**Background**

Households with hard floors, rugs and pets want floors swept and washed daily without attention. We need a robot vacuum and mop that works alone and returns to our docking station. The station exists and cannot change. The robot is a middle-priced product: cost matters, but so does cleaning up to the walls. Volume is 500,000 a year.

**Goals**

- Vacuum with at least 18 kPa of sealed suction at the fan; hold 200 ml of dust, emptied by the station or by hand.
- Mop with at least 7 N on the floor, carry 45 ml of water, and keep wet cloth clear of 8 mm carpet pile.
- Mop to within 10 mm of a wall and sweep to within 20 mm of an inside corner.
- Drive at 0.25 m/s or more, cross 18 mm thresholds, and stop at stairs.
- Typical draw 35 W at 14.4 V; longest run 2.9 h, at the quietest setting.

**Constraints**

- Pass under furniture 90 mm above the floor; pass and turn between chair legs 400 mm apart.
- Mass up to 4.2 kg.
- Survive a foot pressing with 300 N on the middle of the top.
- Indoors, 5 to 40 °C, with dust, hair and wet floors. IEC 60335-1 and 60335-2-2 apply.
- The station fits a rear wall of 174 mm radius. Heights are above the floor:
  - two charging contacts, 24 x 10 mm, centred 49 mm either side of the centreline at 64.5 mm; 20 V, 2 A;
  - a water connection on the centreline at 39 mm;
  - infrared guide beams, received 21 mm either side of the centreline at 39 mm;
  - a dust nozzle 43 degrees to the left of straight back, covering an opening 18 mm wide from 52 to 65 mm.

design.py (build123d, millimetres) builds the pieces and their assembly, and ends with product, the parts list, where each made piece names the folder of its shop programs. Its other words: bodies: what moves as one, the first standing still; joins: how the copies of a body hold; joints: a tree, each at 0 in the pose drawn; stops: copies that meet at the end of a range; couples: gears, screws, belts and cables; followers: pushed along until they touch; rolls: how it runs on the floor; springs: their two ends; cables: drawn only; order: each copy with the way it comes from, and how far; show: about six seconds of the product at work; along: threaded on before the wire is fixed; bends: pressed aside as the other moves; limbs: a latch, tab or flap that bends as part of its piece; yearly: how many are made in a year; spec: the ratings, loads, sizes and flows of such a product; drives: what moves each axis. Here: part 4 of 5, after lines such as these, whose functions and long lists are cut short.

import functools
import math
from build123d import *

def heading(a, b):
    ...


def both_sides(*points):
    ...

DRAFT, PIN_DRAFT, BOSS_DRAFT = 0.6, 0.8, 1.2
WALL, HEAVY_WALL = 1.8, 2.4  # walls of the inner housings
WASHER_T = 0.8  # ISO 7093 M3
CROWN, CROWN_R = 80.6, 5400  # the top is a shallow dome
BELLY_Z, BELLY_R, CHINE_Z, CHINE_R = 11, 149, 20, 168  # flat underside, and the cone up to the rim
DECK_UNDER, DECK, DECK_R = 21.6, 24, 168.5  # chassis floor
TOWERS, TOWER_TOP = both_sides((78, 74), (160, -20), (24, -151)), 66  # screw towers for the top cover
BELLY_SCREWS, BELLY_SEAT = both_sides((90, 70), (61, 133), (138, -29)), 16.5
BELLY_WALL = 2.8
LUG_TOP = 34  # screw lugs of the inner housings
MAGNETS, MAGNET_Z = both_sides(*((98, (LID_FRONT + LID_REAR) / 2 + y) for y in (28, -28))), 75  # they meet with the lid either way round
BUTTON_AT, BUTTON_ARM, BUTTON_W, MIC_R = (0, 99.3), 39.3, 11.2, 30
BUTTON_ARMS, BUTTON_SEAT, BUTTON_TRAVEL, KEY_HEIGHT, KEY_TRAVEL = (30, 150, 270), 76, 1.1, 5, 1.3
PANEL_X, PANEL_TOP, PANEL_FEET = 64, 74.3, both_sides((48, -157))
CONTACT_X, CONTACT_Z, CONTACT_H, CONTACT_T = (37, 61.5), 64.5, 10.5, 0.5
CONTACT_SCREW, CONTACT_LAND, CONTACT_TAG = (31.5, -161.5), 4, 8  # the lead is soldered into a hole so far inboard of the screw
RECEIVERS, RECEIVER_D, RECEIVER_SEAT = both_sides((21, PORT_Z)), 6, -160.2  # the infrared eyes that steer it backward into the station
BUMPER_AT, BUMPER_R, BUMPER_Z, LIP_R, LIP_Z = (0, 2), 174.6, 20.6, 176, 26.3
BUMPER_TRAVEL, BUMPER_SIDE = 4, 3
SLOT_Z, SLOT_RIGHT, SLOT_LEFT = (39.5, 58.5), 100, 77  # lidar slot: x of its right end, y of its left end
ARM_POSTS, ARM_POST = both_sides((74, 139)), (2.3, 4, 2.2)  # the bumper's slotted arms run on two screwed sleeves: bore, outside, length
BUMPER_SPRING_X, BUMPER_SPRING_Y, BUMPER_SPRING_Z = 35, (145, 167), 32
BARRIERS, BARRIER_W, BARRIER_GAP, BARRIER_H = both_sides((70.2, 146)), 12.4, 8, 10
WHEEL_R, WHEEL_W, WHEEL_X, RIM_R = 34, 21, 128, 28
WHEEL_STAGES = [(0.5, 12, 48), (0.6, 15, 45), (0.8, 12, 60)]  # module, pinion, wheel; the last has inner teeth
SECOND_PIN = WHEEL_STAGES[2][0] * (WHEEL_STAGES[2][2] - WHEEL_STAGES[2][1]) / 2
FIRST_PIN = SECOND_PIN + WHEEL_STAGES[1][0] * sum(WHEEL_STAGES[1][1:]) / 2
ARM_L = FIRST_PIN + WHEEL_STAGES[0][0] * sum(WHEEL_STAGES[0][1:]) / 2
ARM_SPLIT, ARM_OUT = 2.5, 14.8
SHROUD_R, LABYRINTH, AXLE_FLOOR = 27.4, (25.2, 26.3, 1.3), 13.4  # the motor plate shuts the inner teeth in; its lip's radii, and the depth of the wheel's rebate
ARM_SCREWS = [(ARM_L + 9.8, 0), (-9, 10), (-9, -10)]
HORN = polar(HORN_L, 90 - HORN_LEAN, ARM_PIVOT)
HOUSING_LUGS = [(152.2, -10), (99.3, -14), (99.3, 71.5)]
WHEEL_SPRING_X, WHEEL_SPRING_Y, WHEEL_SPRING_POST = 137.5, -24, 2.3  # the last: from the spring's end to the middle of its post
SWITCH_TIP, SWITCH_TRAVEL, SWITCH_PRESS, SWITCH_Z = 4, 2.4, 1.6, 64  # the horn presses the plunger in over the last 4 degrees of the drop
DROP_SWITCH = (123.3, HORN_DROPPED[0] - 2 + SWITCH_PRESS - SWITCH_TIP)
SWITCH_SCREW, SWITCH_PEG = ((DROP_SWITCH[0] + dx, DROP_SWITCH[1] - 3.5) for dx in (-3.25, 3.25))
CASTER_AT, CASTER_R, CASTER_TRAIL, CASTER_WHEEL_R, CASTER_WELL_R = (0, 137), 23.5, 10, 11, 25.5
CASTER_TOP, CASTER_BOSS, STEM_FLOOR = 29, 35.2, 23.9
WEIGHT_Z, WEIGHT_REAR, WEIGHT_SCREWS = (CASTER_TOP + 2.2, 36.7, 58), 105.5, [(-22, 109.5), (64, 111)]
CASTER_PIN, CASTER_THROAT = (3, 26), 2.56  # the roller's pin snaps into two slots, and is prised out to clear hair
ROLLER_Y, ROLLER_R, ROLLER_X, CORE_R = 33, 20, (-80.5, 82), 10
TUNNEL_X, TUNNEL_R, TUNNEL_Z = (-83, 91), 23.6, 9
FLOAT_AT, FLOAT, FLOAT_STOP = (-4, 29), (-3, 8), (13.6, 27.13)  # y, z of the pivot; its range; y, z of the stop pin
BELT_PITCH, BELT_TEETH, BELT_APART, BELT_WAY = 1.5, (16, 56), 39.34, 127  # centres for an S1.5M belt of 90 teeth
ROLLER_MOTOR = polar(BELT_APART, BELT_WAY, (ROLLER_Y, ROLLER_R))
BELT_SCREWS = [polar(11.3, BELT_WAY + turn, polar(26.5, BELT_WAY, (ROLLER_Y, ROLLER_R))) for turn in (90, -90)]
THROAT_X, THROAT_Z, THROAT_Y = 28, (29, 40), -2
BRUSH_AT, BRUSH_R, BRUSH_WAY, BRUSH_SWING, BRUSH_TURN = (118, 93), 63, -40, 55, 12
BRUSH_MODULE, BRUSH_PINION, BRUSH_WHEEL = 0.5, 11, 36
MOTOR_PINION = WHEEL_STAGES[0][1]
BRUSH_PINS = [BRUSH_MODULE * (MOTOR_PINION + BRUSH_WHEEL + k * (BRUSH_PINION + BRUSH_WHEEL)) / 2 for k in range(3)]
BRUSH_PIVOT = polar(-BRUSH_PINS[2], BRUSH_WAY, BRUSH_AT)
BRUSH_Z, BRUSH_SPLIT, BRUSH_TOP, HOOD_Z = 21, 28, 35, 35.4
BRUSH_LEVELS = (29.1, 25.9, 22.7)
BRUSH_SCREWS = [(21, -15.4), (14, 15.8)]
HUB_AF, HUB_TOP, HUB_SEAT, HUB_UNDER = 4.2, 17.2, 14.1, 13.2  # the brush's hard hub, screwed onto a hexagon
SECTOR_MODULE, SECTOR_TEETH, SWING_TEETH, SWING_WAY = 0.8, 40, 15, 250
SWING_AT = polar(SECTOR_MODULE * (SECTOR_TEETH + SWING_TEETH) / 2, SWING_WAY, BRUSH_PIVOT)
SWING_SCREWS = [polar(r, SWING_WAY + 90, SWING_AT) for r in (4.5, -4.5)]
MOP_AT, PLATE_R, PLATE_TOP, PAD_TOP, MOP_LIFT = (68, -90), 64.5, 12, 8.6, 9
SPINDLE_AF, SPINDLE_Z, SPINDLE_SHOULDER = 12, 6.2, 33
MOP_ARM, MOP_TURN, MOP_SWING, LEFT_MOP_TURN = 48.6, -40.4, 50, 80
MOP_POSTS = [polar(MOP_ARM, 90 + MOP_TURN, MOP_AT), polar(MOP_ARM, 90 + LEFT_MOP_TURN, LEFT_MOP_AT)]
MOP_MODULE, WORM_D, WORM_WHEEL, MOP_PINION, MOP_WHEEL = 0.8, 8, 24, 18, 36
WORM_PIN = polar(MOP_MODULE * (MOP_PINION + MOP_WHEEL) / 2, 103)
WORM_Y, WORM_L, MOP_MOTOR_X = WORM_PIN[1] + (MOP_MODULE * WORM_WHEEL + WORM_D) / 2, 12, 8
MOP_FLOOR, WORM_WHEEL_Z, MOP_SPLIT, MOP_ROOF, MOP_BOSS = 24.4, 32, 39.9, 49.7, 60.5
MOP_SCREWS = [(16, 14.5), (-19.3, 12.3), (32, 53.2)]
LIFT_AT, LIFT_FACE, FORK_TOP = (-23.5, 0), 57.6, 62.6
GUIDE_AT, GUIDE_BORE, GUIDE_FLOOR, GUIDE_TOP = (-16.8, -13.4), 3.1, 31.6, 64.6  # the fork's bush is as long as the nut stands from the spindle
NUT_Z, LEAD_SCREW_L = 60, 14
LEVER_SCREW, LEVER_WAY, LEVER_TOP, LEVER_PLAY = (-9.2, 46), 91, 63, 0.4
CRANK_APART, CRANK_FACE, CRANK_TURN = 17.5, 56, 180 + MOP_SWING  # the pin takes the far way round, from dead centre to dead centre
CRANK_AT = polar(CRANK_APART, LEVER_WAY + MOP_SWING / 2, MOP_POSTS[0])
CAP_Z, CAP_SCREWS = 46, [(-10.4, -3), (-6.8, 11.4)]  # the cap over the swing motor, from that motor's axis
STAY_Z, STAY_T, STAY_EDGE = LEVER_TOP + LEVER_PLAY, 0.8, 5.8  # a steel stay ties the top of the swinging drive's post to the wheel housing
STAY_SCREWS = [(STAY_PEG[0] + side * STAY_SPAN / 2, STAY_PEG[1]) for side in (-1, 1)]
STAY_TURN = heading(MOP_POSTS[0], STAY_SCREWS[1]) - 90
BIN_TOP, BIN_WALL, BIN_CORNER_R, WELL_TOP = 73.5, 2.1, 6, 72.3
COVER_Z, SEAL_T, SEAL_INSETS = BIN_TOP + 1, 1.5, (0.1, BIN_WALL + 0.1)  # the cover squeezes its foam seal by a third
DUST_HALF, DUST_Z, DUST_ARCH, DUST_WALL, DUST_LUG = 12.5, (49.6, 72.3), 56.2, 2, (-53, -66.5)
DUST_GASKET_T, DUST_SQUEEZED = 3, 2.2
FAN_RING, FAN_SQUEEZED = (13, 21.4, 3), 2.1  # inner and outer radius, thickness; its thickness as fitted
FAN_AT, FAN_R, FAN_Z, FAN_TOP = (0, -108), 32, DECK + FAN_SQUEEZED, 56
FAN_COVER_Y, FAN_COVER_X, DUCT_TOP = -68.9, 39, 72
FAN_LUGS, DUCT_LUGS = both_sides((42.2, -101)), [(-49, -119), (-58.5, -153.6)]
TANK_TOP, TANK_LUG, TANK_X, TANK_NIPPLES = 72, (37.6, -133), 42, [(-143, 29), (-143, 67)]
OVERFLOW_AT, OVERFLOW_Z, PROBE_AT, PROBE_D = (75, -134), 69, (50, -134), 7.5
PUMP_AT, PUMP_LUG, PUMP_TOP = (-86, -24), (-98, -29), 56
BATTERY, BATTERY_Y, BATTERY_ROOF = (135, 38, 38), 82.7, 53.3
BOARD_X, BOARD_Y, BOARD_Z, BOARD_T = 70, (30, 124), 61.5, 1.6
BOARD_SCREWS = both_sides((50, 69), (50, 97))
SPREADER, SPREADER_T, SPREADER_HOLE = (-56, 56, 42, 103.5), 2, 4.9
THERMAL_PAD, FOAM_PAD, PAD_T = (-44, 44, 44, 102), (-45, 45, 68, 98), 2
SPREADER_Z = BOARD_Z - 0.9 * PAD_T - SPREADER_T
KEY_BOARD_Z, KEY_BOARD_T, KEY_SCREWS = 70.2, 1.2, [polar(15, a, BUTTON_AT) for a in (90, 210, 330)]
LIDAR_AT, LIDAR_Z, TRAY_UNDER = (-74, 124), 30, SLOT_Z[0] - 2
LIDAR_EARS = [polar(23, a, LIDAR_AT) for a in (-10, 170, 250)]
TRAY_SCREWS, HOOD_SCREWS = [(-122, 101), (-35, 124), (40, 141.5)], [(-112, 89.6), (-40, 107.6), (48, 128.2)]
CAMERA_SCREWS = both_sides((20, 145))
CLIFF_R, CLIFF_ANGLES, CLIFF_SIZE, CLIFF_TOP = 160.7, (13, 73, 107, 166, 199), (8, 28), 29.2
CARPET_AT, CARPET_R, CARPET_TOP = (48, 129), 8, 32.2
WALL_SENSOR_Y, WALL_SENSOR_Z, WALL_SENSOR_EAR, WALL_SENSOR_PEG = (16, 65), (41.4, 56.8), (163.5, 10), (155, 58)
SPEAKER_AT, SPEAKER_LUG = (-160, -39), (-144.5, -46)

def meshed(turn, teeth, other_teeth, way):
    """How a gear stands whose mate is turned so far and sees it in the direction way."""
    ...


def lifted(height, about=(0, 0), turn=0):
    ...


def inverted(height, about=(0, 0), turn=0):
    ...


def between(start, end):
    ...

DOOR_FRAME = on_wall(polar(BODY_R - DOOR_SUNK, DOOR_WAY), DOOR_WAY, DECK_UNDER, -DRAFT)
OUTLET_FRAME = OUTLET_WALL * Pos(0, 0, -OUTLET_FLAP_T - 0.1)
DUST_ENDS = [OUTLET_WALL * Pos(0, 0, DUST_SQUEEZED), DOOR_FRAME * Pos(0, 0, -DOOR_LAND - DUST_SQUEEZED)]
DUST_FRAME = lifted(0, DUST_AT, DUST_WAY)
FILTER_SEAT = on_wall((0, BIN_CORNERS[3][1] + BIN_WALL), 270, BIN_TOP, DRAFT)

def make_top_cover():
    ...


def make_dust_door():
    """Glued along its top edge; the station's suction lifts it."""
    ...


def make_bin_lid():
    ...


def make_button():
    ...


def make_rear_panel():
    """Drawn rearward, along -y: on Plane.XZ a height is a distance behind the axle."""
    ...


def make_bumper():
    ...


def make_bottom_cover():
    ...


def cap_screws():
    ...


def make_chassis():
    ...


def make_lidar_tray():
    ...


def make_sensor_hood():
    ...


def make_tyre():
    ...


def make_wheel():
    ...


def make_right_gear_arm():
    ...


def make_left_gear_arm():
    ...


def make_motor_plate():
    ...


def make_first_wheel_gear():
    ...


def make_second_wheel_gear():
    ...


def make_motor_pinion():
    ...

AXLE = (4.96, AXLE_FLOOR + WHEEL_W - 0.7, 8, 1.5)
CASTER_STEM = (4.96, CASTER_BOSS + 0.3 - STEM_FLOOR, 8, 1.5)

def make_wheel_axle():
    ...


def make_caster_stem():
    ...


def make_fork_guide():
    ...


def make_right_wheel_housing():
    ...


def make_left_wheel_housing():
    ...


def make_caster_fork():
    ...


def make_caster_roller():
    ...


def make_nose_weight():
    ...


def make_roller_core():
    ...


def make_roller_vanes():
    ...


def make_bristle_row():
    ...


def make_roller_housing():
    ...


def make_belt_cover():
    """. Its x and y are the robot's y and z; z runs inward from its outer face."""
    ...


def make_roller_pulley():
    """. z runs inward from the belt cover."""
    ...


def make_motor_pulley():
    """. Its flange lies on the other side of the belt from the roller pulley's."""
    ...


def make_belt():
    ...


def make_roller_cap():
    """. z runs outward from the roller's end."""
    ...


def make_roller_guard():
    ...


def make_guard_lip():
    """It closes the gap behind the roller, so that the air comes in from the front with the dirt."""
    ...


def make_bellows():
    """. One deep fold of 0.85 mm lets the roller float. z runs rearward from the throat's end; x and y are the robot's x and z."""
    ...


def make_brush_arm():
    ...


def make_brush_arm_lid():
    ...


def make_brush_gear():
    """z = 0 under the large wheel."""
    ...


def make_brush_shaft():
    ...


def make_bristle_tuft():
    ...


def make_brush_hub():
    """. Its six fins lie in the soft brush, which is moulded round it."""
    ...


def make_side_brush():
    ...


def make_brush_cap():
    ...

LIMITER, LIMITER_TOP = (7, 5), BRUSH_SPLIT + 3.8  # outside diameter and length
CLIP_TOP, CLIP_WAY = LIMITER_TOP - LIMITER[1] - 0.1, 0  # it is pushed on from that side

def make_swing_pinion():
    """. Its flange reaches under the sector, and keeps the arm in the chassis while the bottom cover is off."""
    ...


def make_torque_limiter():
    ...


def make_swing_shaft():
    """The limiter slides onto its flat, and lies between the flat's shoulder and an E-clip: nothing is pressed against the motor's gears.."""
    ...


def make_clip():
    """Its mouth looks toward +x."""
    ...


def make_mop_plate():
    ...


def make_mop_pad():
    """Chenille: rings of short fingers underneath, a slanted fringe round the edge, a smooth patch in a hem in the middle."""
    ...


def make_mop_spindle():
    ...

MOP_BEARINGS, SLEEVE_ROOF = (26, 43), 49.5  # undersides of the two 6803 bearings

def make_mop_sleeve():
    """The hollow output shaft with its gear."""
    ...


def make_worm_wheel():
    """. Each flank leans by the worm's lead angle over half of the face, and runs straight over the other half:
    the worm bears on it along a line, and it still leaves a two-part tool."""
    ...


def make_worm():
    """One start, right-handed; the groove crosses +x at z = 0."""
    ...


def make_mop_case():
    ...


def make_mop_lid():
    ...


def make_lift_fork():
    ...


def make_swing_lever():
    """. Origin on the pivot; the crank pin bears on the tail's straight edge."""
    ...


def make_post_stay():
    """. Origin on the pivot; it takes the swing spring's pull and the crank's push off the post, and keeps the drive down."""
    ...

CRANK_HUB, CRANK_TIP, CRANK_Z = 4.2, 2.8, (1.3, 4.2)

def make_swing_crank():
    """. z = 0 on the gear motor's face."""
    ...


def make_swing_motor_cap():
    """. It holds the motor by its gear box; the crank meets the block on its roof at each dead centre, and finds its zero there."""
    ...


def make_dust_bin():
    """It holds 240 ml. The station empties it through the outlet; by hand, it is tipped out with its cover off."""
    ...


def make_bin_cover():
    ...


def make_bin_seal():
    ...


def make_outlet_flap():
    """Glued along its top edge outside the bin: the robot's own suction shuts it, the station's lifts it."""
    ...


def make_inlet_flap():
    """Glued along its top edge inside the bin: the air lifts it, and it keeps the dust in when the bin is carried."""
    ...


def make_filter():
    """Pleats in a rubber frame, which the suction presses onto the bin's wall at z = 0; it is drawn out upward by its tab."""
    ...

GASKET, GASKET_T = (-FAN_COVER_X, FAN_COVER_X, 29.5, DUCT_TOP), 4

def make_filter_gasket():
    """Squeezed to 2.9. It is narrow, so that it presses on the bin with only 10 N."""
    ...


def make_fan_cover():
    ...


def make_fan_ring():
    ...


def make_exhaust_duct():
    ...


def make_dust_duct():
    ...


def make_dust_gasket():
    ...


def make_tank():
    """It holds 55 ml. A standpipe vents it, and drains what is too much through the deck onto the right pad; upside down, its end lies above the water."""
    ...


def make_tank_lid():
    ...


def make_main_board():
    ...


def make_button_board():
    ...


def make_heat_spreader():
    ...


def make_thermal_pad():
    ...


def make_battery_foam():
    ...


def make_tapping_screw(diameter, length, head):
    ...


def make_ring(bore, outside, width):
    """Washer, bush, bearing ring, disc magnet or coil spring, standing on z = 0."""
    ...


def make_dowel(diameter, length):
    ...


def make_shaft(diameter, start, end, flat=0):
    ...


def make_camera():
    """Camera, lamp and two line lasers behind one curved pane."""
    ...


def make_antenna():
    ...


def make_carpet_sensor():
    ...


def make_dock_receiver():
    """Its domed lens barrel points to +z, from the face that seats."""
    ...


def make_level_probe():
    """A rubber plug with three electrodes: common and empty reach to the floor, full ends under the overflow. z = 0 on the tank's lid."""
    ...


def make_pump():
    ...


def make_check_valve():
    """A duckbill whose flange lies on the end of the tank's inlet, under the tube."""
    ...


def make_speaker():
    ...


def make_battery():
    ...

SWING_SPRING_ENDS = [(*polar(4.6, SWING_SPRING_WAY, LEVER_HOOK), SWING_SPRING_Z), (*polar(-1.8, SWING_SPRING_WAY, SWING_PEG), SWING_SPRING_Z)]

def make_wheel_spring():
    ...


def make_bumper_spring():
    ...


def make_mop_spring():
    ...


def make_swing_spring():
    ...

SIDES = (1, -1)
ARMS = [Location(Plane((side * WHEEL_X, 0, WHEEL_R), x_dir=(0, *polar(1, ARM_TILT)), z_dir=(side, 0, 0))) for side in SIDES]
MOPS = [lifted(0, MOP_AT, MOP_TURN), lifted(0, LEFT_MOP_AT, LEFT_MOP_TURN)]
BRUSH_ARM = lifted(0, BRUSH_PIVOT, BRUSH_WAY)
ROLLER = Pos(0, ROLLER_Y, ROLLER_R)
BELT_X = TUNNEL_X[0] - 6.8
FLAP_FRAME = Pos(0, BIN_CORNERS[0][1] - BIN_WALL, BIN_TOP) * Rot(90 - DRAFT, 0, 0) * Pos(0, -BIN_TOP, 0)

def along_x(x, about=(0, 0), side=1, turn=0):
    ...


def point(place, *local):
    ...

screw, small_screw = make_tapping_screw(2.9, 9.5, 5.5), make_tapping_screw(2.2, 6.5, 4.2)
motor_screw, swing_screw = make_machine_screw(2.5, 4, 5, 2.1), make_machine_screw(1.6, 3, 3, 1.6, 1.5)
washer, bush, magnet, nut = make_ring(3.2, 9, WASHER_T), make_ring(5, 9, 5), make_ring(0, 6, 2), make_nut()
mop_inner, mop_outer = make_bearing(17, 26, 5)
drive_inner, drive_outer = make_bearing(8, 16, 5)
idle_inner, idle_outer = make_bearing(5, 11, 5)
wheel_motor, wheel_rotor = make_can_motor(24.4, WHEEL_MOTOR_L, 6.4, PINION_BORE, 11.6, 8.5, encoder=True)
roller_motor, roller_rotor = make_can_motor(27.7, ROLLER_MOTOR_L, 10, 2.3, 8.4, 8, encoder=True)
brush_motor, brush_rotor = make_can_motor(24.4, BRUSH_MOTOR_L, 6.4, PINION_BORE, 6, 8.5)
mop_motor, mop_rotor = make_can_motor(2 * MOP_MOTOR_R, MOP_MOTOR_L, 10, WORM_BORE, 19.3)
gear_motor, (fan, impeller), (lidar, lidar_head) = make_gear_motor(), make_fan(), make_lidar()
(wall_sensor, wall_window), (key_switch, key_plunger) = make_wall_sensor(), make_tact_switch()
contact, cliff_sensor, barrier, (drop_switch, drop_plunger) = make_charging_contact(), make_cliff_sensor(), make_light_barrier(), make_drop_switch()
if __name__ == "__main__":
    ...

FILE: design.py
    tyre, wheel, motor_plate, axle, pinion = make_tyre(), make_wheel(), make_motor_plate(), make_wheel_axle(), make_motor_pinion()
    first_gear, second_gear, brush_gear = make_first_wheel_gear(), make_second_wheel_gear(), make_brush_gear()
    mop_case, mop_lid, sleeve, spindle, worm_wheel, worm = make_mop_case(), make_mop_lid(), make_mop_sleeve(), make_mop_spindle(), make_worm_wheel(), make_worm()
    fork, guide, plate, mop_pad = make_lift_fork(), make_fork_guide(), make_mop_plate(), make_mop_pad()
    bristles, tuft, fan_ring = make_bristle_row(), make_bristle_tuft(), make_fan_ring()

    # each gear is turned to mesh with the next
    first_turn = meshed(0, WHEEL_STAGES[1][2], WHEEL_STAGES[1][1], 0)
    pinion_turn = meshed(first_turn, WHEEL_STAGES[0][2], MOTOR_PINION, 0)
    brush_turns = [BRUSH_TURN - BRUSH_WAY]
    for teeth in (BRUSH_PINION, BRUSH_PINION, MOTOR_PINION):
        brush_turns.insert(0, meshed(brush_turns[0], BRUSH_WHEEL, teeth, 180))
    swing_turn = meshed(BRUSH_WAY, SECTOR_TEETH, SWING_TEETH, SWING_WAY)
    wheel_turn = meshed(0, MOP_WHEEL, MOP_PINION, heading((0, 0), WORM_PIN))
    worm_frame = Location(Plane((WORM_PIN[0], WORM_Y, MOP_SPLIT), x_dir=(0, -1, 0), z_dir=(-1, 0, 0))) * Rot(0, 0, (90 - wheel_turn) * WORM_WHEEL)
    mop_motor_frame = Location(Plane((MOP_MOTOR_X, WORM_Y, MOP_SPLIT), x_dir=(0, 0, 1), z_dir=(-1, 0, 0)))
    roller_motor_frame = along_x(TUNNEL_X[0] + 2, ROLLER_MOTOR, -1, BELT_WAY)
    brush_hub, crank = lifted(0, BRUSH_AT, BRUSH_TURN), lifted(CRANK_FACE, CRANK_AT, LEVER_WAY - 90)
    key_top, post_tops = KEY_BOARD_Z + KEY_BOARD_T, (STAY_Z + STAY_T, MOP_BOSS + WASHER_T)
    wheel_frames = [arm * Rot(0, 0, -side * 16 * 360 / WHEEL_STAGES[2][2]) for arm, side in zip(ARMS, SIDES)]

    assembly = Compound(children=[
        Location() * make_chassis(),  # Chassis-1
        Location() * make_top_cover(),  # Top cover-1
        Location() * make_bottom_cover(),  # Bottom cover-1
        Location() * make_bumper(),  # Bumper-1
        Location() * make_bin_lid(),  # Bin lid-1
        Location() * make_button(),  # Button-1
        Location() * make_rear_panel(),  # Rear panel-1
        *[Pos(side * CONTACT_SCREW[0], CONTACT_SCREW[1], CONTACT_Z) * Rot(0, 90 - 90 * side, 0) * contact for side in SIDES],  # Charging contact
        *[Pos(side * CONTACT_SCREW[0], CONTACT_SCREW[1] + CONTACT_T, CONTACT_Z) * Rot(-90, 0, 0) * small_screw for side in SIDES],  # Contact screw
        *[Pos(x, RECEIVER_SEAT, z) * Rot(90, 0, 0) * make_dock_receiver() for x, z in RECEIVERS],  # Dock receiver
        *[lifted(LUG_TOP + 0.3, at) * screw for at in PANEL_FEET],  # Panel screw
        *[inverted(TOWER_TOP - 2, at) * screw for at in TOWERS],  # Top cover screw
        *[inverted(BELLY_SEAT, at) * screw for at in BELLY_SCREWS],  # Bottom cover screw

        *[lifted(MAGNET_Z - 2, at) * magnet for at in MAGNETS],  # Cover magnet
        *[lifted(MAGNET_Z, at) * magnet for at in MAGNETS],  # Lid magnet
        *[Pos(side * BUMPER_SPRING_X, BUMPER_SPRING_Y[0], BUMPER_SPRING_Z) * Rot(-90, 0, 0) * make_bumper_spring() for side in SIDES],  # Bumper spring
        *[inverted(DECK_UNDER, at) * make_ring(*ARM_POST) for at in ARM_POSTS],  # Bumper sleeve
        *[inverted(DECK_UNDER - ARM_POST[2], at) * small_screw for at in ARM_POSTS],  # Bumper screw
        *[lifted(DECK, at) * barrier for at in BARRIERS],  # Bumper light barrier

        ARMS[0] * make_right_gear_arm(),  # Right gear arm-1
        ARMS[1] * make_left_gear_arm(),  # Left gear arm-1
        *[arm * motor_plate for arm in ARMS],  # Motor plate
        *[arm * lifted(ARM_OUT, at) * small_screw for arm in ARMS for at in ARM_SCREWS],  # Gear arm screw
        *[arm * lifted(ARM_SPLIT - WALL, (ARM_L, 0)) * wheel_motor for arm in ARMS],  # Wheel motor
        *[arm * lifted(ARM_SPLIT - WALL, (ARM_L, 0)) * wheel_rotor for arm in ARMS],  # Wheel motor rotor
        *[arm * lifted(ARM_SPLIT, (ARM_L, y)) * motor_screw for arm in ARMS for y in (8.5, -8.5)],  # Wheel motor screw
        *[arm * lifted(7.9, (ARM_L, 0), pinion_turn) * pinion for arm in ARMS],  # Motor pinion
        *[arm * lifted(0, (FIRST_PIN, 0), first_turn) * first_gear for arm in ARMS],  # First wheel gear
        *[arm * lifted(0, (SECOND_PIN, 0)) * second_gear for arm in ARMS],  # Second wheel gear
        *[arm * lifted(0.2, (FIRST_PIN, 0)) * make_dowel(2, 14) for arm in ARMS],  # First gear pin
        *[arm * lifted(-5.8, (SECOND_PIN, 0)) * make_dowel(3, 20) for arm in ARMS],  # Second gear pin
        *[frame * wheel for frame in wheel_frames],  # Wheel
        *[frame * tyre for frame in wheel_frames],  # Tyre
        *[arm * lifted(z) * bush for arm in ARMS for z in (-5, 1 - WHEEL_W)],  # Wheel bush
        *[arm * inverted(AXLE_FLOOR - AXLE[1]) * axle for arm in ARMS],  # Wheel axle
        Location() * make_right_wheel_housing(),  # Right wheel housing-1
        Location() * make_left_wheel_housing(),  # Left wheel housing-1
        *[lifted(LUG_TOP, at) * screw for at in both_sides(*HOUSING_LUGS)],  # Wheel housing screw
        *[Pos(side * WHEEL_SPRING_X, WHEEL_SPRING_Y, HORN[1]) * Rot(-90, 0, 0) * make_wheel_spring() for side in SIDES],  # Wheel spring
        *[lifted(SWITCH_Z, at, 180) * drop_switch for at in both_sides(DROP_SWITCH)],  # Wheel drop switch
        *[lifted(SWITCH_Z, at, 180) * drop_plunger for at in both_sides(DROP_SWITCH)],  # Wheel drop switch plunger
        *[lifted(SWITCH_Z + 2.9, at) * make_tapping_screw(2.2, 13, 4.2) for at in both_sides(SWITCH_SCREW)],  # Switch screw

        lifted(0, CASTER_AT) * make_caster_fork(),  # Caster fork-1
        along_x(0, (CASTER_AT[1] - CASTER_TRAIL, CASTER_WHEEL_R)) * make_caster_roller(),  # Caster roller-1
        along_x(-CASTER_PIN[1] / 2, (CASTER_AT[1] - CASTER_TRAIL, CASTER_WHEEL_R)) * make_dowel(*CASTER_PIN),  # Caster pin-1
        lifted(STEM_FLOOR + CASTER_STEM[1], CASTER_AT) * make_caster_stem(),  # Caster stem-1
        lifted(CASTER_BOSS - 5, CASTER_AT) * bush,  # Caster bush-1
        Location() * make_nose_weight(),  # Nose weight-1
        *[lifted(WEIGHT_Z[1], at) * make_tapping_screw(2.9, 13, 5.5) for at in WEIGHT_SCREWS],  # Weight screw

        Location() * make_roller_housing(),  # Roller housing-1
        Location() * make_roller_guard(),  # Roller guard-1
        Location() * make_guard_lip(),  # Guard lip-1
        ROLLER * make_roller_core(),  # Roller core-1
        ROLLER * make_roller_vanes(),  # Roller vanes-1
        *[ROLLER * Rot(turn, 0, 0) * bristles for turn in (75, 255)],  # Bristle row
        along_x(ROLLER_X[1], (ROLLER_Y, ROLLER_R)) * make_roller_cap(),  # Roller cap-1
        along_x(ROLLER_X[1] + 0.8, (ROLLER_Y, ROLLER_R)) * idle_inner,  # Idle bearing inner ring-1
        along_x(ROLLER_X[1] + 0.8, (ROLLER_Y, ROLLER_R)) * idle_outer,  # Idle bearing outer ring-1
        along_x(TUNNEL_X[0] - 4, (ROLLER_Y, ROLLER_R)) * drive_inner,  # Drive bearing inner ring-1
        along_x(TUNNEL_X[0] - 4, (ROLLER_Y, ROLLER_R)) * drive_outer,  # Drive bearing outer ring-1
        along_x(BELT_X, (ROLLER_Y, ROLLER_R)) * make_roller_pulley(),  # Roller pulley-1
        along_x(BELT_X, ROLLER_MOTOR) * make_motor_pulley(),  # Motor pulley-1
        along_x(BELT_X) * make_belt(),  # Belt-1
        along_x(BELT_X - 1.2) * make_belt_cover(),  # Belt cover-1
        *[along_x(BELT_X - 1.2, at, -1) * small_screw for at in BELT_SCREWS],  # Belt cover screw
        roller_motor_frame * roller_motor,  # Roller motor-1
        roller_motor_frame * roller_rotor,  # Roller motor rotor-1
        *[roller_motor_frame * lifted(2, (0, y)) * motor_screw for y in (8, -8)],  # Roller motor screw
        Location(Plane.XZ.offset(-THROAT_Y)) * make_bellows(),  # Bellows-1

        BRUSH_ARM * make_brush_arm(),  # Brush arm-1
        BRUSH_ARM * make_brush_arm_lid(),  # Brush arm lid-1
        *[BRUSH_ARM * lifted(BRUSH_SPLIT + 1.6, at) * small_screw for at in BRUSH_SCREWS],  # Brush arm screw
        BRUSH_ARM * inverted(BRUSH_TOP) * brush_motor,  # Brush motor-1
        BRUSH_ARM * inverted(BRUSH_TOP) * brush_rotor,  # Brush motor rotor-1
        *[BRUSH_ARM * inverted(BRUSH_TOP - 1.6, (0, y)) * motor_screw for y in (8.5, -8.5)],  # Brush motor screw
        BRUSH_ARM * lifted(BRUSH_LEVELS[0] - 0.1, (0, 0), brush_turns[0]) * pinion,  # Motor pinion-3
        *[BRUSH_ARM * lifted(BRUSH_LEVELS[k], (BRUSH_PINS[k], 0), brush_turns[k + 1]) * brush_gear for k in range(2)],  # Brush gear
        *[BRUSH_ARM * lifted(BRUSH_Z + 0.6, (x, 0)) * make_dowel(2, 12) for x in BRUSH_PINS[:2]],  # Brush gear pin
        brush_hub * lifted(17.5) * bush,  # Brush bush-1
        brush_hub * make_brush_shaft(),  # Brush shaft-1
        brush_hub * make_brush_hub(),  # Brush hub-1
        brush_hub * inverted(HUB_UNDER) * small_screw,  # Brush hub screw-1
        brush_hub * make_side_brush(),  # Side brush-1
        *[brush_hub * Rot(0, 0, turn) * tuft for turn in (0, 120, 240)],  # Bristle tuft
        brush_hub * make_brush_cap(),  # Brush cap-1
        inverted(HOOD_Z + 2, SWING_AT, SWING_WAY) * gear_motor,  # Brush swing motor-1
        inverted(HOOD_Z + 2, SWING_AT, swing_turn) * make_swing_shaft(),  # Brush swing motor shaft-1
        *[inverted(HOOD_Z + 0.6, at) * swing_screw for at in SWING_SCREWS],  # Swing motor screw
        inverted(LIMITER_TOP, SWING_AT, swing_turn) * make_torque_limiter(),  # Torque limiter-1
        inverted(LIMITER_TOP, SWING_AT, swing_turn) * make_swing_pinion(),  # Swing pinion-1
        inverted(CLIP_TOP, SWING_AT, CLIP_WAY + 180) * make_clip(),  # Pinion clip-1

        *[mop * mop_case for mop in MOPS],  # Mop gear case
        *[mop * mop_lid for mop in MOPS],  # Mop gear lid
        *[mop * lifted(MOP_SPLIT + 1.8, at) * small_screw for mop in MOPS for at in MOP_SCREWS],  # Mop case screw
        *[mop * mop_motor_frame * mop_motor for mop in MOPS],  # Mop motor
        *[mop * mop_motor_frame * mop_rotor for mop in MOPS],  # Mop motor rotor
        *[mop * worm_frame * worm for mop in MOPS],  # Worm
        *[mop * lifted(0, WORM_PIN, wheel_turn) * worm_wheel for mop in MOPS],  # Worm wheel
        *[mop * lifted(MOP_FLOOR + 0.8, WORM_PIN) * make_dowel(3, 24) for mop in MOPS],  # Worm wheel pin
        *[mop * sleeve for mop in MOPS],  # Mop sleeve gear
        *[mop * lifted(z) * mop_inner for mop in MOPS for z in MOP_BEARINGS],  # Mop bearing inner ring
        *[mop * lifted(z) * mop_outer for mop in MOPS for z in MOP_BEARINGS],  # Mop bearing outer ring
        *[mop * spindle for mop in MOPS],  # Mop spindle
        *[mop * lifted(SPINDLE_SHOULDER) * make_mop_spring() for mop in MOPS],  # Mop spring
        *[mop * lifted(SPINDLE_Z) * make_ring(0, 8, 3) for mop in MOPS],  # Spindle magnet
        *[mop * lifted(FORK_TOP) * washer for mop in MOPS],  # Spindle washer
        *[mop * lifted(FORK_TOP + WASHER_T) * screw for mop in MOPS],  # Spindle screw
        *[mop * plate for mop in MOPS],  # Mop plate
        *[mop * lifted(SPINDLE_Z - WASHER_T) * washer for mop in MOPS],  # Plate washer
        *[mop * mop_pad for mop in MOPS],  # Mop pad
        *[mop * lifted(LIFT_FACE, LIFT_AT) * gear_motor for mop in MOPS],  # Lift motor
        *[mop * lifted(LIFT_FACE, LIFT_AT) * make_shaft(3, -5.9, LEAD_SCREW_L) for mop in MOPS],  # Lift motor lead screw
        *[mop * fork for mop in MOPS],  # Lift fork
        *[mop * lifted(NUT_Z, LIFT_AT) * nut for mop in MOPS],  # Lift nut
        *[mop * lifted(GUIDE_TOP + MOP_LIFT, GUIDE_AT) * guide for mop in MOPS],  # Fork guide
        lifted(STAY_Z, MOP_POSTS[0], STAY_TURN) * make_post_stay(),  # Post stay-1
        *[lifted(STAY_Z + STAY_T, at) * small_screw for at in STAY_SCREWS],  # Stay screw
        lifted(MOP_BOSS, MOP_POSTS[1]) * washer,  # Post washer-1
        *[lifted(z, at) * screw for z, at in zip(post_tops, MOP_POSTS)],  # Post screw
        lifted(0, MOP_POSTS[0]) * make_swing_lever(),  # Swing lever-1
        MOPS[0] * lifted(MOP_BOSS + 2, LEVER_SCREW) * small_screw,  # Lever screw-1
        between(*SWING_SPRING_ENDS) * make_swing_spring(),  # Swing spring-1
        lifted(CRANK_FACE, CRANK_AT) * gear_motor,  # Mop swing motor-1
        lifted(0, CRANK_AT) * make_swing_motor_cap(),  # Swing motor cap-1
        *[lifted(CAP_Z + 1.6, at) * small_screw for at in cap_screws()],  # Motor cap screw
        crank * make_shaft(3, -5.9, CRANK_Z[1], 2.5),  # Mop swing motor shaft-1
        crank * make_swing_crank(),  # Swing crank-1

        Location() * make_dust_bin(),  # Dust bin-1
        Location() * make_bin_cover(),  # Bin cover-1
        FLAP_FRAME * make_inlet_flap(),  # Inlet flap-1
        lifted(COVER_Z - SEAL_T) * make_bin_seal(),  # Bin seal-1
        OUTLET_FRAME * make_outlet_flap(),  # Outlet flap-1
        FILTER_SEAT * make_filter(),  # Filter-1
        Pos(0, FAN_COVER_Y, DUCT_TOP) * Rot(90 + DRAFT, 0, 0) * Pos(0, -DUCT_TOP, -GASKET_T) * make_filter_gasket(),  # Filter gasket-1
        lifted(0, FAN_AT) * fan,  # Fan-1
        lifted(0, FAN_AT) * impeller,  # Fan impeller-1
        *[lifted(z, FAN_AT) * fan_ring for z in (FAN_Z - FAN_RING[2], FAN_TOP)],  # Fan ring
        Location() * make_fan_cover(),  # Fan cover-1
        Location() * make_exhaust_duct(),  # Exhaust duct-1
        *[lifted(LUG_TOP, at) * screw for at in FAN_LUGS + DUCT_LUGS],  # Duct screw
        DUST_FRAME * make_dust_duct(),  # Dust duct-1
        *[end * lifted(z) * make_dust_gasket() for end, z in zip(DUST_ENDS, (-DUST_GASKET_T, 0))],  # Dust gasket
        lifted(DUST_Z[0] + 2, DUST_LUG) * screw,  # Duct screw-5
        DOOR_FRAME * make_dust_door(),  # Dust door-1
        Location() * make_tank(),  # Water tank-1
        Location() * make_tank_lid(),  # Tank lid-1
        along_x(TANK_X - 6, TANK_NIPPLES[1]) * make_check_valve(),  # Check valve-1
        lifted(TANK_TOP + 1.6, PROBE_AT) * make_level_probe(),  # Level probe-1
        lifted(0, PUMP_AT) * make_pump(),  # Water pump-1
        lifted(0, SPEAKER_AT) * make_speaker(),  # Speaker-1
        *[lifted(LUG_TOP, at) * screw for at in (TANK_LUG, PUMP_LUG, SPEAKER_LUG)],  # Unit screw

        Pos(0, BATTERY_Y, BELLY_Z + BELLY_WALL) * make_battery(),  # Battery-1
        lifted(BATTERY_ROOF - PAD_T) * make_battery_foam(),  # Battery foam-1
        lifted(SPREADER_Z) * make_heat_spreader(),  # Heat spreader-1
        lifted(SPREADER_Z + SPREADER_T) * make_thermal_pad(),  # Thermal pad-1
        lifted(BOARD_Z) * make_main_board(),  # Main board-1
        *[lifted(BOARD_Z + BOARD_T, at) * small_screw for at in BOARD_SCREWS],  # Board screw
        lifted(KEY_BOARD_Z) * make_button_board(),  # Button board-1
        *[inverted(KEY_BOARD_Z, at) * small_screw for at in KEY_SCREWS],  # Button board screw
        lifted(key_top, BUTTON_AT) * key_switch,  # Power switch-1
        lifted(key_top, BUTTON_AT) * key_plunger,  # Power switch plunger-1
        lifted(0, LIDAR_AT) * lidar,  # Lidar-1
        lifted(0, LIDAR_AT) * lidar_head,  # Lidar head-1
        *[lifted(LIDAR_Z + 4, at) * screw for at in LIDAR_EARS],  # Lidar screw
        Location() * make_lidar_tray(),  # Lidar tray-1
        *[lifted(SLOT_Z[0], at) * screw for at in TRAY_SCREWS],  # Tray screw
        Location() * make_sensor_hood(),  # Sensor hood-1
        *[lifted(SLOT_Z[1] + 1, at) * small_screw for at in HOOD_SCREWS],  # Hood screw
        lifted(SLOT_Z[1] + 1) * make_antenna(),  # Antenna-1
        Location() * make_camera(),  # Camera-1
        *[lifted(SLOT_Z[1] + 8, at) * small_screw for at in CAMERA_SCREWS],  # Camera screw
        Location() * wall_sensor,  # Wall sensor-1
        Location() * wall_window,  # Wall sensor window-1
        lifted(WALL_SENSOR_Z[0] + 1.5, WALL_SENSOR_EAR) * screw,  # Wall sensor screw-1
        *[Rot(0, 0, turn) * cliff_sensor for turn in CLIFF_ANGLES],  # Cliff sensor
        lifted(0, CARPET_AT) * make_carpet_sensor(),  # Carpet sensor-1
    ])


def copies(name, *numbers):
    """copies("Pin", 1, 3) is Pin-1 to Pin-3."""
    return [f"{name}-{n}" for n in range(numbers[0], numbers[-1] + 1)]


def each(number, *names):
    return [f"{name}-{number}" for name in names]


def share(name, number, count):
    """The copies that belong to the first or second of two like modules."""
    return copies(name, (number - 1) * count + 1, number * count)


def made(material, finish, *names, **words):
    return {name: {"folder": name.lower().replace(" ", "_"), "material": material, "finish": finish, **words} for name in names}


def standard(size, *names):
    return {name: {"bought": size} for name in names}


def unit(description, **parts):
    """A bought unit; each part is (material, finish, grams) and perhaps its threads."""
    return {name.replace("_", " "): {"bought": description, **dict(zip(("material", "finish", "grams", "threads"), part))} for name, part in parts.items()}


def tapped(diameter, pitch, apart, depth):
    return [{"male": False, "d": diameter, "pitch": pitch, "from": [0, y, 0], "to": [0, y, -depth]} for y in (apart, -apart)]


def put(*names, way=(0, 0, 1), travel=70, **words):
    flat = [copy for name in names for copy in (name if isinstance(name, list) else [name])]
    return {"put": flat, "from": list(way), "travel": travel, **words}


def group(name, first, *steps):
    return {"group": name, "steps": [{"put": first if isinstance(first, list) else [first]}, *steps]}


def hinge(name, on, moves, at, axis, **words):
    return {"name": name, "type": "hinge", "on": on, "moves": moves, "at": list(at), "axis": list(axis), **words}


def slide(name, on, moves, at, axis, span, **words):
    return {"name": name, "type": "slide", "on": on, "moves": moves, "at": list(at), "axis": list(axis), "range": span, **words}


def couple(follows, drive, ratio, *pair, **words):
    return {"follows": follows, "drive": drive, "ratio": ratio, "between": list(pair), **words}


def drive(joint, by, rated, peak, speed):
    return {"joint": joint, "by": by, "rated": rated, "peak": peak, "speed": speed, "brake": False}


UP, DOWN, RIGHT, LEFT, AHEAD, BEHIND = (0, 0, 1), (0, 0, -1), (1, 0, 0), (-1, 0, 0), (0, 1, 0), (0, -1, 0)
BLACK, DARK, GREY, BLUE, WHITE = "#2c2d31 plastic", "#1c1c1f plastic", "#a9abaf plastic", "#1c55c8 plastic", "#ecebe4 plastic"
STEEL = ("steel", "steel")

pieces = {
    **made("PC-ABS V0", DARK, "Chassis", "Bottom cover"),
    **made("ABS", BLACK, "Top cover", "Bin lid", "Rear panel"),
    **made("PC-ABS", BLACK, "Bumper"),
    **made("ABS", DARK, "Right wheel housing", "Left wheel housing", "Roller housing", "Roller guard", "Belt cover", "Fan cover", "Lidar tray", "Sensor hood",
           "Exhaust duct", "Dust duct"),
    **made("PC", "#a4a9b6 paint", "Button"),
    **made("PA6-GF30", GREY, "Brush arm", "Brush arm lid"),
    **made("ABS", BLUE, "Mop plate", "Roller core"),
    **made("ABS", "#55575b plastic", "Mop spindle"),
    **made("ABS", "clear", "Dust bin", "Bin cover", "Water tank", "Tank lid"),
    **made("PA6-GF30", DARK, "Right gear arm", "Left gear arm", "Motor plate", "Mop gear case", "Mop gear lid", "Caster fork", "Swing lever", "Swing motor cap"),
    **made("PA6", DARK, "Wheel", "Caster roller", "Brush hub"),
    **made("PA6", WHITE, "First wheel gear", "Mop sleeve gear"),
    **made("acetal (POM)", WHITE, "Second wheel gear", "Brush gear", "Brush shaft", "Swing pinion", "Worm wheel", "Roller pulley", "Motor pulley", "Swing crank", "Lift fork"),
    **made("acetal (POM)", "#707276 plastic", "Roller cap"),
    **made("acetal (POM)", BLUE, "Brush cap"),
    **made("TPE", "#6d7075 rubber", "Tyre"),
    **made("TPE", "#38393d rubber", "Side brush"),
    **made("rubber EPDM", "#1c46b8 rubber", "Roller vanes"),
    **made("rubber EPDM", "black rubber", "Bellows", "Inlet flap", "Outlet flap", "Guard lip"),
    **made("rubber EPDM", "#2c2d31 rubber", "Dust door"),
    **made("silicone", "#8fa3b5 rubber", "Thermal pad"),
    **made("foam", "black foam", "Filter gasket", "Dust gasket", "Bin seal", "Fan ring", "Battery foam"),
    **made("cast iron", "black paint", "Nose weight"),
    **made("brass C360", "brass", "Motor pinion", "Worm"),
    **made("brass C260", "nickel", "Charging contact"),
    **made("aluminium 5052-H32", "aluminium", "Heat spreader"),
    **made("galvanised steel DX51D", "zinc steel", "Post stay"),
    **made("stainless steel 304", "stainless steel", "Wheel axle", "Caster stem", "Fork guide", "Mop spring"),
    **made("spring steel", "zinc steel", "Wheel spring", "Bumper spring", "Swing spring"),
    **made("FR4", "green", "Main board", "Button board"),
    **standard("TAPPING 2.9x9.5", "Panel screw", "Top cover screw", "Bottom cover screw", "Wheel housing screw", "Spindle screw", "Post screw", "Duct screw", "Unit screw",
               "Lidar screw", "Tray screw", "Wall sensor screw"),
    **standard("TAPPING 2.2x6.5", "Contact screw", "Gear arm screw", "Belt cover screw", "Brush arm screw", "Mop case screw", "Lever screw", "Board screw",
               "Button board screw", "Hood screw", "Camera screw", "Brush hub screw", "Bumper screw", "Motor cap screw", "Stay screw"),
    **standard("TAPPING 2.2x13", "Switch screw"),
    **standard("TAPPING 2.9x13", "Weight screw"),
    **standard("ISO7045 M2.5x4", "Wheel motor screw", "Roller motor screw", "Brush motor screw"),
    **standard("ISO4762 M1.6x3", "Swing motor screw"),
    **standard("ISO4032 M3", "Lift nut"),
    **standard("DIN6799 2.3", "Pinion clip"),
    **standard("MAGNET 6x2", "Cover magnet", "Lid magnet"),
    **standard("MAGNET 8x3", "Spindle magnet"),
    **standard("ISO2338 2x12", "Brush gear pin"),
    **standard("ISO2338 3x24", "Worm wheel pin"),
    **unit("steel pin 2 x 14, knurled at one end", First_gear_pin=(*STEEL, 0.35)),
    **unit("steel pin 3 x 20, knurled at one end", Second_gear_pin=(*STEEL, 1.1)),
    **unit("stainless pin 3 x 26", Caster_pin=("stainless steel", "stainless steel", 1.4)),
    **standard("BEARING 6803", "Mop bearing inner ring", "Mop bearing outer ring"),
    **standard("BEARING 688", "Drive bearing inner ring", "Drive bearing outer ring"),
    **standard("BEARING 685", "Idle bearing inner ring", "Idle bearing outer ring"),

    **unit("large or penny washer ISO7093 M3, 9 x 0.8, zinc steel", **{name: ("steel", "zinc steel", 0.35) for name in ("Spindle washer", "Plate washer", "Post washer")}),
    **unit("brass spacer sleeve 2.3 x 4 x 2.2", Bumper_sleeve=("brass", "brass", 0.16)),
    **unit("sintered bronze bush 5 x 9 x 5", **{name: ("sintered bronze", "bronze", 1.45) for name in ("Wheel bush", "Brush bush", "Caster bush")}),
    **unit("brushed DC motor 370, 12 V, 6500 rpm, 7 mN m, knurled shaft, suppression, Hall encoder", Wheel_motor=("steel", "zinc steel", 61, tapped(2.5, 0.45, 8.5, 3)), Wheel_motor_rotor=(*STEEL, 1)),
    **unit("brushed DC motor 390, 12 V, 4800 rpm, 17 mN m, knurled shaft, suppression, Hall encoder", Roller_motor=("steel", "zinc steel", 100, tapped(2.5, 0.45, 8, 3)), Roller_motor_rotor=(*STEEL, 1.4)),
    **unit("brushed DC motor 320, 12 V, 7500 rpm, 1.5 mN m, knurled shaft, suppression", Brush_motor=("steel", "zinc steel", 30, tapped(2.5, 0.45, 8.5, 3)), Brush_motor_rotor=(*STEEL, 0.5)),
    **unit("brushed DC motor 365, 12 V, 10000 rpm, 7 mN m, knurled shaft, suppression", Mop_motor=("steel", "zinc steel", 65), Mop_motor_rotor=(*STEEL, 1.6)),
    **unit("micro metal gear motor N20, 150:1, 12 V, 180 rpm, 0.03 N m, encoder, D shaft with a clip groove", Brush_swing_motor=("steel", "zinc steel", 10.5, tapped(1.6, 0.35, 4.5, 2.2)), Brush_swing_motor_shaft=(*STEEL, 0.8)),
    **unit("torque limiter 7 x 5 for a 3 mm D shaft, knurled outside, slips at 0.06 N m", Torque_limiter=(*STEEL, 1.1)),
    **unit("micro metal gear motor N20, 1000:1, 12 V, 30 rpm, 0.08 N m, encoder, short shaft", Mop_swing_motor=("steel", "zinc steel", 10.5), Mop_swing_motor_shaft=(*STEEL, 0.5)),
    **unit("micro metal gear motor N20 with M3 lead screw, 50:1, 12 V, 600 rpm, 0.012 N m, encoder", Lift_motor=("steel", "zinc steel", 10.5),
           Lift_motor_lead_screw=(*STEEL, 1, [{"male": True, "d": 3, "pitch": 0.5, "from": [0, 0, 0.8], "to": [0, 0, LEAD_SCREW_L]}])),
    **unit("suction fan with brushless DC motor and driver, 14.4 V 55 W, 21 kPa, 60000 rpm", Fan=("PBT-GF30", DARK, 150), Fan_impeller=("PBT-GF30", WHITE, 25)),
    **unit("time-of-flight lidar, 5 V 1.5 W, with brushless motor and encoder", Lidar=("PC", DARK, 38), Lidar_head=("PC", "#0c0c0e plastic", 22)),
    **unit("USB camera module with lamp and two line lasers, 5 V 2 W", Camera=("PC", "#08080a plastic", 42)),
    **unit("self-adhesive 2.4 GHz foil antenna 30 x 8 with a U.FL lead", Antenna=("polyimide", DARK, 0.6)),
    **unit("infrared wall sensor, 3.3 V", Wall_sensor=("PC", BLACK, 9), Wall_sensor_window=("PC", "#060607 plastic", 1.2)),
    **unit("infrared cliff sensor in a snap-in housing, 3.3 V", Cliff_sensor=("PC", "#3d3a3c plastic", 3.5)),
    **unit("ultrasonic carpet sensor 16 mm in its rubber sleeve, 5 V", Carpet_sensor=("aluminium", "black rubber", 6)),
    **unit("infrared dock beacon receiver, 38 kHz, 3.3 V, in a ribbed push-in housing", Dock_receiver=("PC", "#060607 plastic", 0.7)),
    **unit("water level probe, three stainless electrodes in a rubber plug", Level_probe=("rubber", "black rubber", 1)),
    **unit("slotted light barrier, 8 mm gap, 3.3 V", Bumper_light_barrier=("PC", DARK, 0.6)),
    **unit("long-stroke microswitch 12.8 x 6.5 x 5.8, 0.1 A, trips at 0.8 of 2.4 mm", Wheel_drop_switch=("PBT", DARK, 0.6), Wheel_drop_switch_plunger=("acetal", WHITE, 0.02)),
    **unit("soft-touch SMD push switch, 6 mm square, 5 high, 320 gf, closes at 0.8 of 1.3 mm", Power_switch=("PA6", DARK, 0.25), Power_switch_plunger=("acetal", GREY, 0.03)),
    **unit("diaphragm metering pump with two outlets, 12 V 1.5 W", Water_pump=("PP", WHITE, 28)),
    **unit("silicone duckbill check valve for a 1.8 mm bore", Check_valve=("silicone", "#c8502a rubber", 0.02)),
    **unit("boxed loudspeaker 22 x 34, 4 ohm 2 W", Speaker=("ABS", DARK, 14)),
    **unit("lithium-ion battery pack, 4S2P 18650, 14.4 V 5.2 Ah, with protection, thermistor and a latching socket", Battery=("lithium-ion cells", "#2f6fb5 plastic", 405)),
    **unit("washable pleated polyester filter cassette 70 x 37 x 9 in a rubber frame with a pull tab", Filter=("polyester", WHITE, 14)),
    **unit("chenille microfibre mop pad 135 mm, hook-and-loop back", Mop_pad=("fabric", "#d9dadc fabric", 26)),
    **unit("nylon bristle strip, V-shaped", Bristle_row=("nylon bristles", "#b9babd plastic", 2.5)),
    **unit("nylon bristle tuft", Bristle_tuft=("nylon bristles", "#141416 plastic", 0.2)),
    **unit("timing belt S1.5M, 1.5 mm pitch, 90 teeth, 4 wide", Belt=("rubber", "black rubber", 0.5)),
}

bodies = {
    "frame": [],
    "bumper": ["Bumper-1", *copies("Bumper spring", 1, 2)],
    "lid": ["Bin lid-1", *copies("Lid magnet", 1, 4)],
    "bin": each(1, "Dust bin", "Bin cover", "Bin seal", "Inlet flap", "Outlet flap", "Filter"),
    "button": ["Button-1"],
    "key plunger": ["Power switch plunger-1"],
    "caster": each(1, "Caster fork", "Caster pin", "Caster stem"),
    "caster roller": ["Caster roller-1"],
    "roller housing": [*each(1, "Roller housing", "Roller guard", "Guard lip", "Roller cap", "Idle bearing outer ring", "Drive bearing outer ring", "Belt", "Belt cover", "Roller motor", "Bellows"),
                       *copies("Belt cover screw", 1, 2), *copies("Roller motor screw", 1, 2)],
    "roller": [*each(1, "Roller core", "Roller vanes", "Roller pulley", "Idle bearing inner ring", "Drive bearing inner ring"), *copies("Bristle row", 1, 2)],
    "roller rotor": each(1, "Roller motor rotor", "Motor pulley"),
    "brush arm": [*each(1, "Brush arm", "Brush arm lid", "Brush motor", "Brush bush"), *copies("Brush arm screw", 1, 2), *copies("Brush motor screw", 1, 2), *copies("Brush gear pin", 1, 2)],
    "side brush": [*each(1, "Brush shaft", "Brush hub", "Brush hub screw", "Side brush", "Brush cap"), *copies("Bristle tuft", 1, 3)],
    "brush gear 1": ["Brush gear-1"],
    "brush gear 2": ["Brush gear-2"],
    "brush rotor": ["Brush motor rotor-1", "Motor pinion-3"],
    "brush swing pinion": each(1, "Brush swing motor shaft", "Torque limiter", "Swing pinion", "Pinion clip"),
    "mop arm": [*each(1, "Mop gear case", "Mop gear lid", "Mop motor", "Worm wheel pin", "Lift motor", "Fork guide", "Swing lever", "Lever screw"),
                *share("Mop case screw", 1, 3), *share("Mop bearing outer ring", 1, 2)],
    "mop swing crank": each(1, "Mop swing motor shaft", "Swing crank"),
    "impeller": ["Fan impeller-1"],
    "lidar head": ["Lidar head-1"],
}

joints = [
    slide("bumper", "frame", "bumper", (0, BUMPER_R, 50), BEHIND, [0, BUMPER_TRAVEL]),  # it also gives 3 mm sideways as it goes back
    slide("lid", "frame", "lid", (0, 0, CROWN), UP, [0, 60], loose=True),
    slide("bin", "frame", "bin", (0, -40, BIN_TOP), UP, [0, 58], loose=True, after={"lid": 60}),
    slide("button", "frame", "button", (*BUTTON_AT, CROWN), DOWN, [0, BUTTON_TRAVEL]),  # it rests on the plunger, whose spring returns both
    slide("key plunger", "frame", "key plunger", (*BUTTON_AT, KEY_BOARD_Z + KEY_HEIGHT), DOWN, [0, BUTTON_TRAVEL], holds_by=each(1, "Power switch", "Power switch plunger")),
    hinge("caster swivel", "frame", "caster", (*CASTER_AT, CASTER_TOP), UP),
    hinge("caster roller", "caster", "caster roller", (0, CASTER_AT[1] - CASTER_TRAIL, CASTER_WHEEL_R), RIGHT),
    hinge("roller float", "frame", "roller housing", (0, *FLOAT_AT), RIGHT, range=list(FLOAT), lifted=True),  # it rides the floor on its bristles, and follows it 2 mm down and 5 mm up
    hinge("roller", "roller housing", "roller", (0, ROLLER_Y, ROLLER_R), RIGHT),
    hinge("roller rotor", "roller housing", "roller rotor", (TUNNEL_X[0], *ROLLER_MOTOR), RIGHT),
    hinge("side brush swing", "frame", "brush arm", (*BRUSH_PIVOT, BRUSH_TOP), UP, range=[0, BRUSH_SWING]),
    hinge("brush swing pinion", "frame", "brush swing pinion", (*SWING_AT, HOOD_Z), UP),
    hinge("side brush", "brush arm", "side brush", (*BRUSH_AT, BRUSH_Z), UP),
    *(hinge(f"brush gear {k + 1}", "brush arm", f"brush gear {k + 1}", point(BRUSH_ARM, BRUSH_PINS[k], 0, BRUSH_LEVELS[k]), UP) for k in range(2)),
    hinge("brush rotor", "brush arm", "brush rotor", (*BRUSH_PIVOT, BRUSH_TOP), UP),
    hinge("mop swing crank", "frame", "mop swing crank", (*CRANK_AT, CRANK_FACE), UP, range=[0, CRANK_TURN]),
    hinge("right mop swing", "frame", "mop arm", (*MOP_POSTS[0], MOP_SPLIT), UP, range=[0, MOP_SWING]),
    hinge("fan", "frame", "impeller", (*FAN_AT, 40), UP),
    hinge("lidar", "frame", "lidar head", (*LIDAR_AT, 40), UP),
]
stops = [
    {"joint": "bumper", "at": 0, "between": ["Bumper-1", "Bumper sleeve-1"]},
    {"joint": "bumper", "at": BUMPER_TRAVEL, "between": ["Bumper-1", "Chassis-1"]},
    {"joint": "button", "at": 0, "between": ["Button-1", "Top cover-1"]},
    {"joint": "button", "at": BUTTON_TRAVEL, "between": ["Button-1", "Button board-1"]},
    {"joint": "side brush swing", "at": 0, "between": ["Brush arm lid-1", "Chassis-1"]},
    *({"joint": "mop swing crank", "at": end, "between": ["Swing crank-1", "Swing motor cap-1"]} for end in (0, CRANK_TURN)),
    {"joint": "roller float", "at": FLOAT[0], "between": ["Roller housing-1", "Chassis-1"]},
    {"joint": "roller float", "at": FLOAT[1], "between": ["Roller housing-1", "Right wheel housing-1"]},
]
couples = [
    {"follows": "roller rotor", "drive": "roller", "between": ["Motor pulley-1", "Roller pulley-1"], "belt": "Belt-1"},
    couple("brush swing pinion", "side brush swing", -SECTOR_TEETH / SWING_TEETH, "Swing pinion-1", "Brush arm lid-1"),
    couple("brush gear 2", "side brush", -BRUSH_WHEEL / BRUSH_PINION, "Brush gear-2", "Brush shaft-1"),
    couple("brush gear 1", "brush gear 2", -BRUSH_WHEEL / BRUSH_PINION, "Brush gear-1", "Brush gear-2"),
    couple("brush rotor", "brush gear 1", -BRUSH_WHEEL / MOTOR_PINION, "Motor pinion-3", "Brush gear-1"),
]
followers = [{"joint": "right mop swing", "between": ["Swing lever-1", "Swing crank-1"], "toward": 1},
             {"joint": "button", "between": ["Button-1", "Power switch plunger-1"], "toward": 1}]
springs = [
    {"copy": "Swing spring-1", "from": ["mop arm", SWING_SPRING_ENDS[0]], "to": ["frame", SWING_SPRING_ENDS[1]]},
    *({"copy": f"Bumper spring-{n}", "from": ["frame", [side * BUMPER_SPRING_X, BUMPER_SPRING_Y[0], BUMPER_SPRING_Z]],
       "to": ["bumper", [side * BUMPER_SPRING_X, BUMPER_SPRING_Y[1], BUMPER_SPRING_Z]]} for n, side in enumerate(SIDES, 1)),
]
drives = [
    drive("roller", each(1, "Roller motor", "Roller motor rotor"), 0.055, 0.2, 7200),
    drive("side brush", each(1, "Brush motor", "Brush motor rotor"), 0.03, 0.1, 1200),
    drive("side brush swing", each(1, "Brush swing motor", "Brush swing motor shaft"), 0.07, 0.16, 120),  # the limiter slips at this peak, 4.5 N at the brush, and a knock folds the arm in
    drive("mop swing crank", each(1, "Mop swing motor", "Mop swing motor shaft"), 0.08, 0.2, 160),
    drive("fan", each(1, "Fan", "Fan impeller"), 0.008, 0.012, 360000),
    drive("lidar", each(1, "Lidar", "Lidar head"), 0.001, 0.003, 2160),
]
joins = [
    *([f"Cover magnet-{n}", "Top cover-1", "glue"] for n in range(1, 5)),
    *([f"Lid magnet-{n}", "Bin lid-1", "glue"] for n in range(1, 5)),
    *([copy, "Chassis-1", "snap"] for copy in copies("Cliff sensor", 1, 5)),
    *([f"{a}-1", f"{b}-1", how] for a, b, how in [
        ("Caster pin", "Caster fork", "snap"), ("Caster bush", "Chassis", "press"), ("Caster stem", "Caster fork", "press"), ("Roller vanes", "Roller core", "press"),
        ("Idle bearing inner ring", "Roller core", "press"), ("Idle bearing outer ring", "Roller cap", "press"), ("Drive bearing inner ring", "Roller pulley", "press"),
        ("Drive bearing outer ring", "Roller housing", "press"), ("Motor pulley", "Roller motor rotor", "press"), ("Bellows", "Roller housing", "glue"),
        ("Roller guard", "Roller housing", "snap"), ("Guard lip", "Roller guard", "glue"), ("Brush bush", "Brush arm", "press"),
        ("Side brush", "Brush hub", "overmould"), ("Brush cap", "Side brush", "press"),
        ("Swing pinion", "Torque limiter", "press"), ("Pinion clip", "Brush swing motor shaft", "snap"), ("Swing crank", "Mop swing motor shaft", "press"),
        ("Bin cover", "Dust bin", "snap"), ("Bin seal", "Bin cover", "glue"), ("Inlet flap", "Dust bin", "glue"), ("Outlet flap", "Dust bin", "glue"),
        ("Dust door", "Top cover", "glue"), ("Check valve", "Water tank", "press"),
        ("Tank lid", "Water tank", "weld"), ("Level probe", "Tank lid", "press"), ("Filter gasket", "Fan cover", "glue"), ("Battery foam", "Chassis", "glue"),
        ("Antenna", "Sensor hood", "glue"), ("Thermal pad", "Heat spreader", "glue"), ("Power switch", "Button board", "solder")]),
    *([copy, "Bumper-1", "press"] for copy in copies("Bumper spring", 1, 2)),
    *([copy, "Rear panel-1", "press"] for copy in copies("Dock receiver", 1, 2)),
    *([copy, "Roller vanes-1", "glue"] for copy in copies("Bristle row", 1, 2)),
    *([copy, "Side brush-1", "overmould"] for copy in copies("Bristle tuft", 1, 3)),
    *([copy, "Fan-1", "glue"] for copy in copies("Fan ring", 1, 2)),
    *([copy, "Dust duct-1", "glue"] for copy in copies("Dust gasket", 1, 2)),
    ["Motor pinion-3", "Brush motor rotor-1", "press"],
]
wheel_modules, mop_modules = [], []
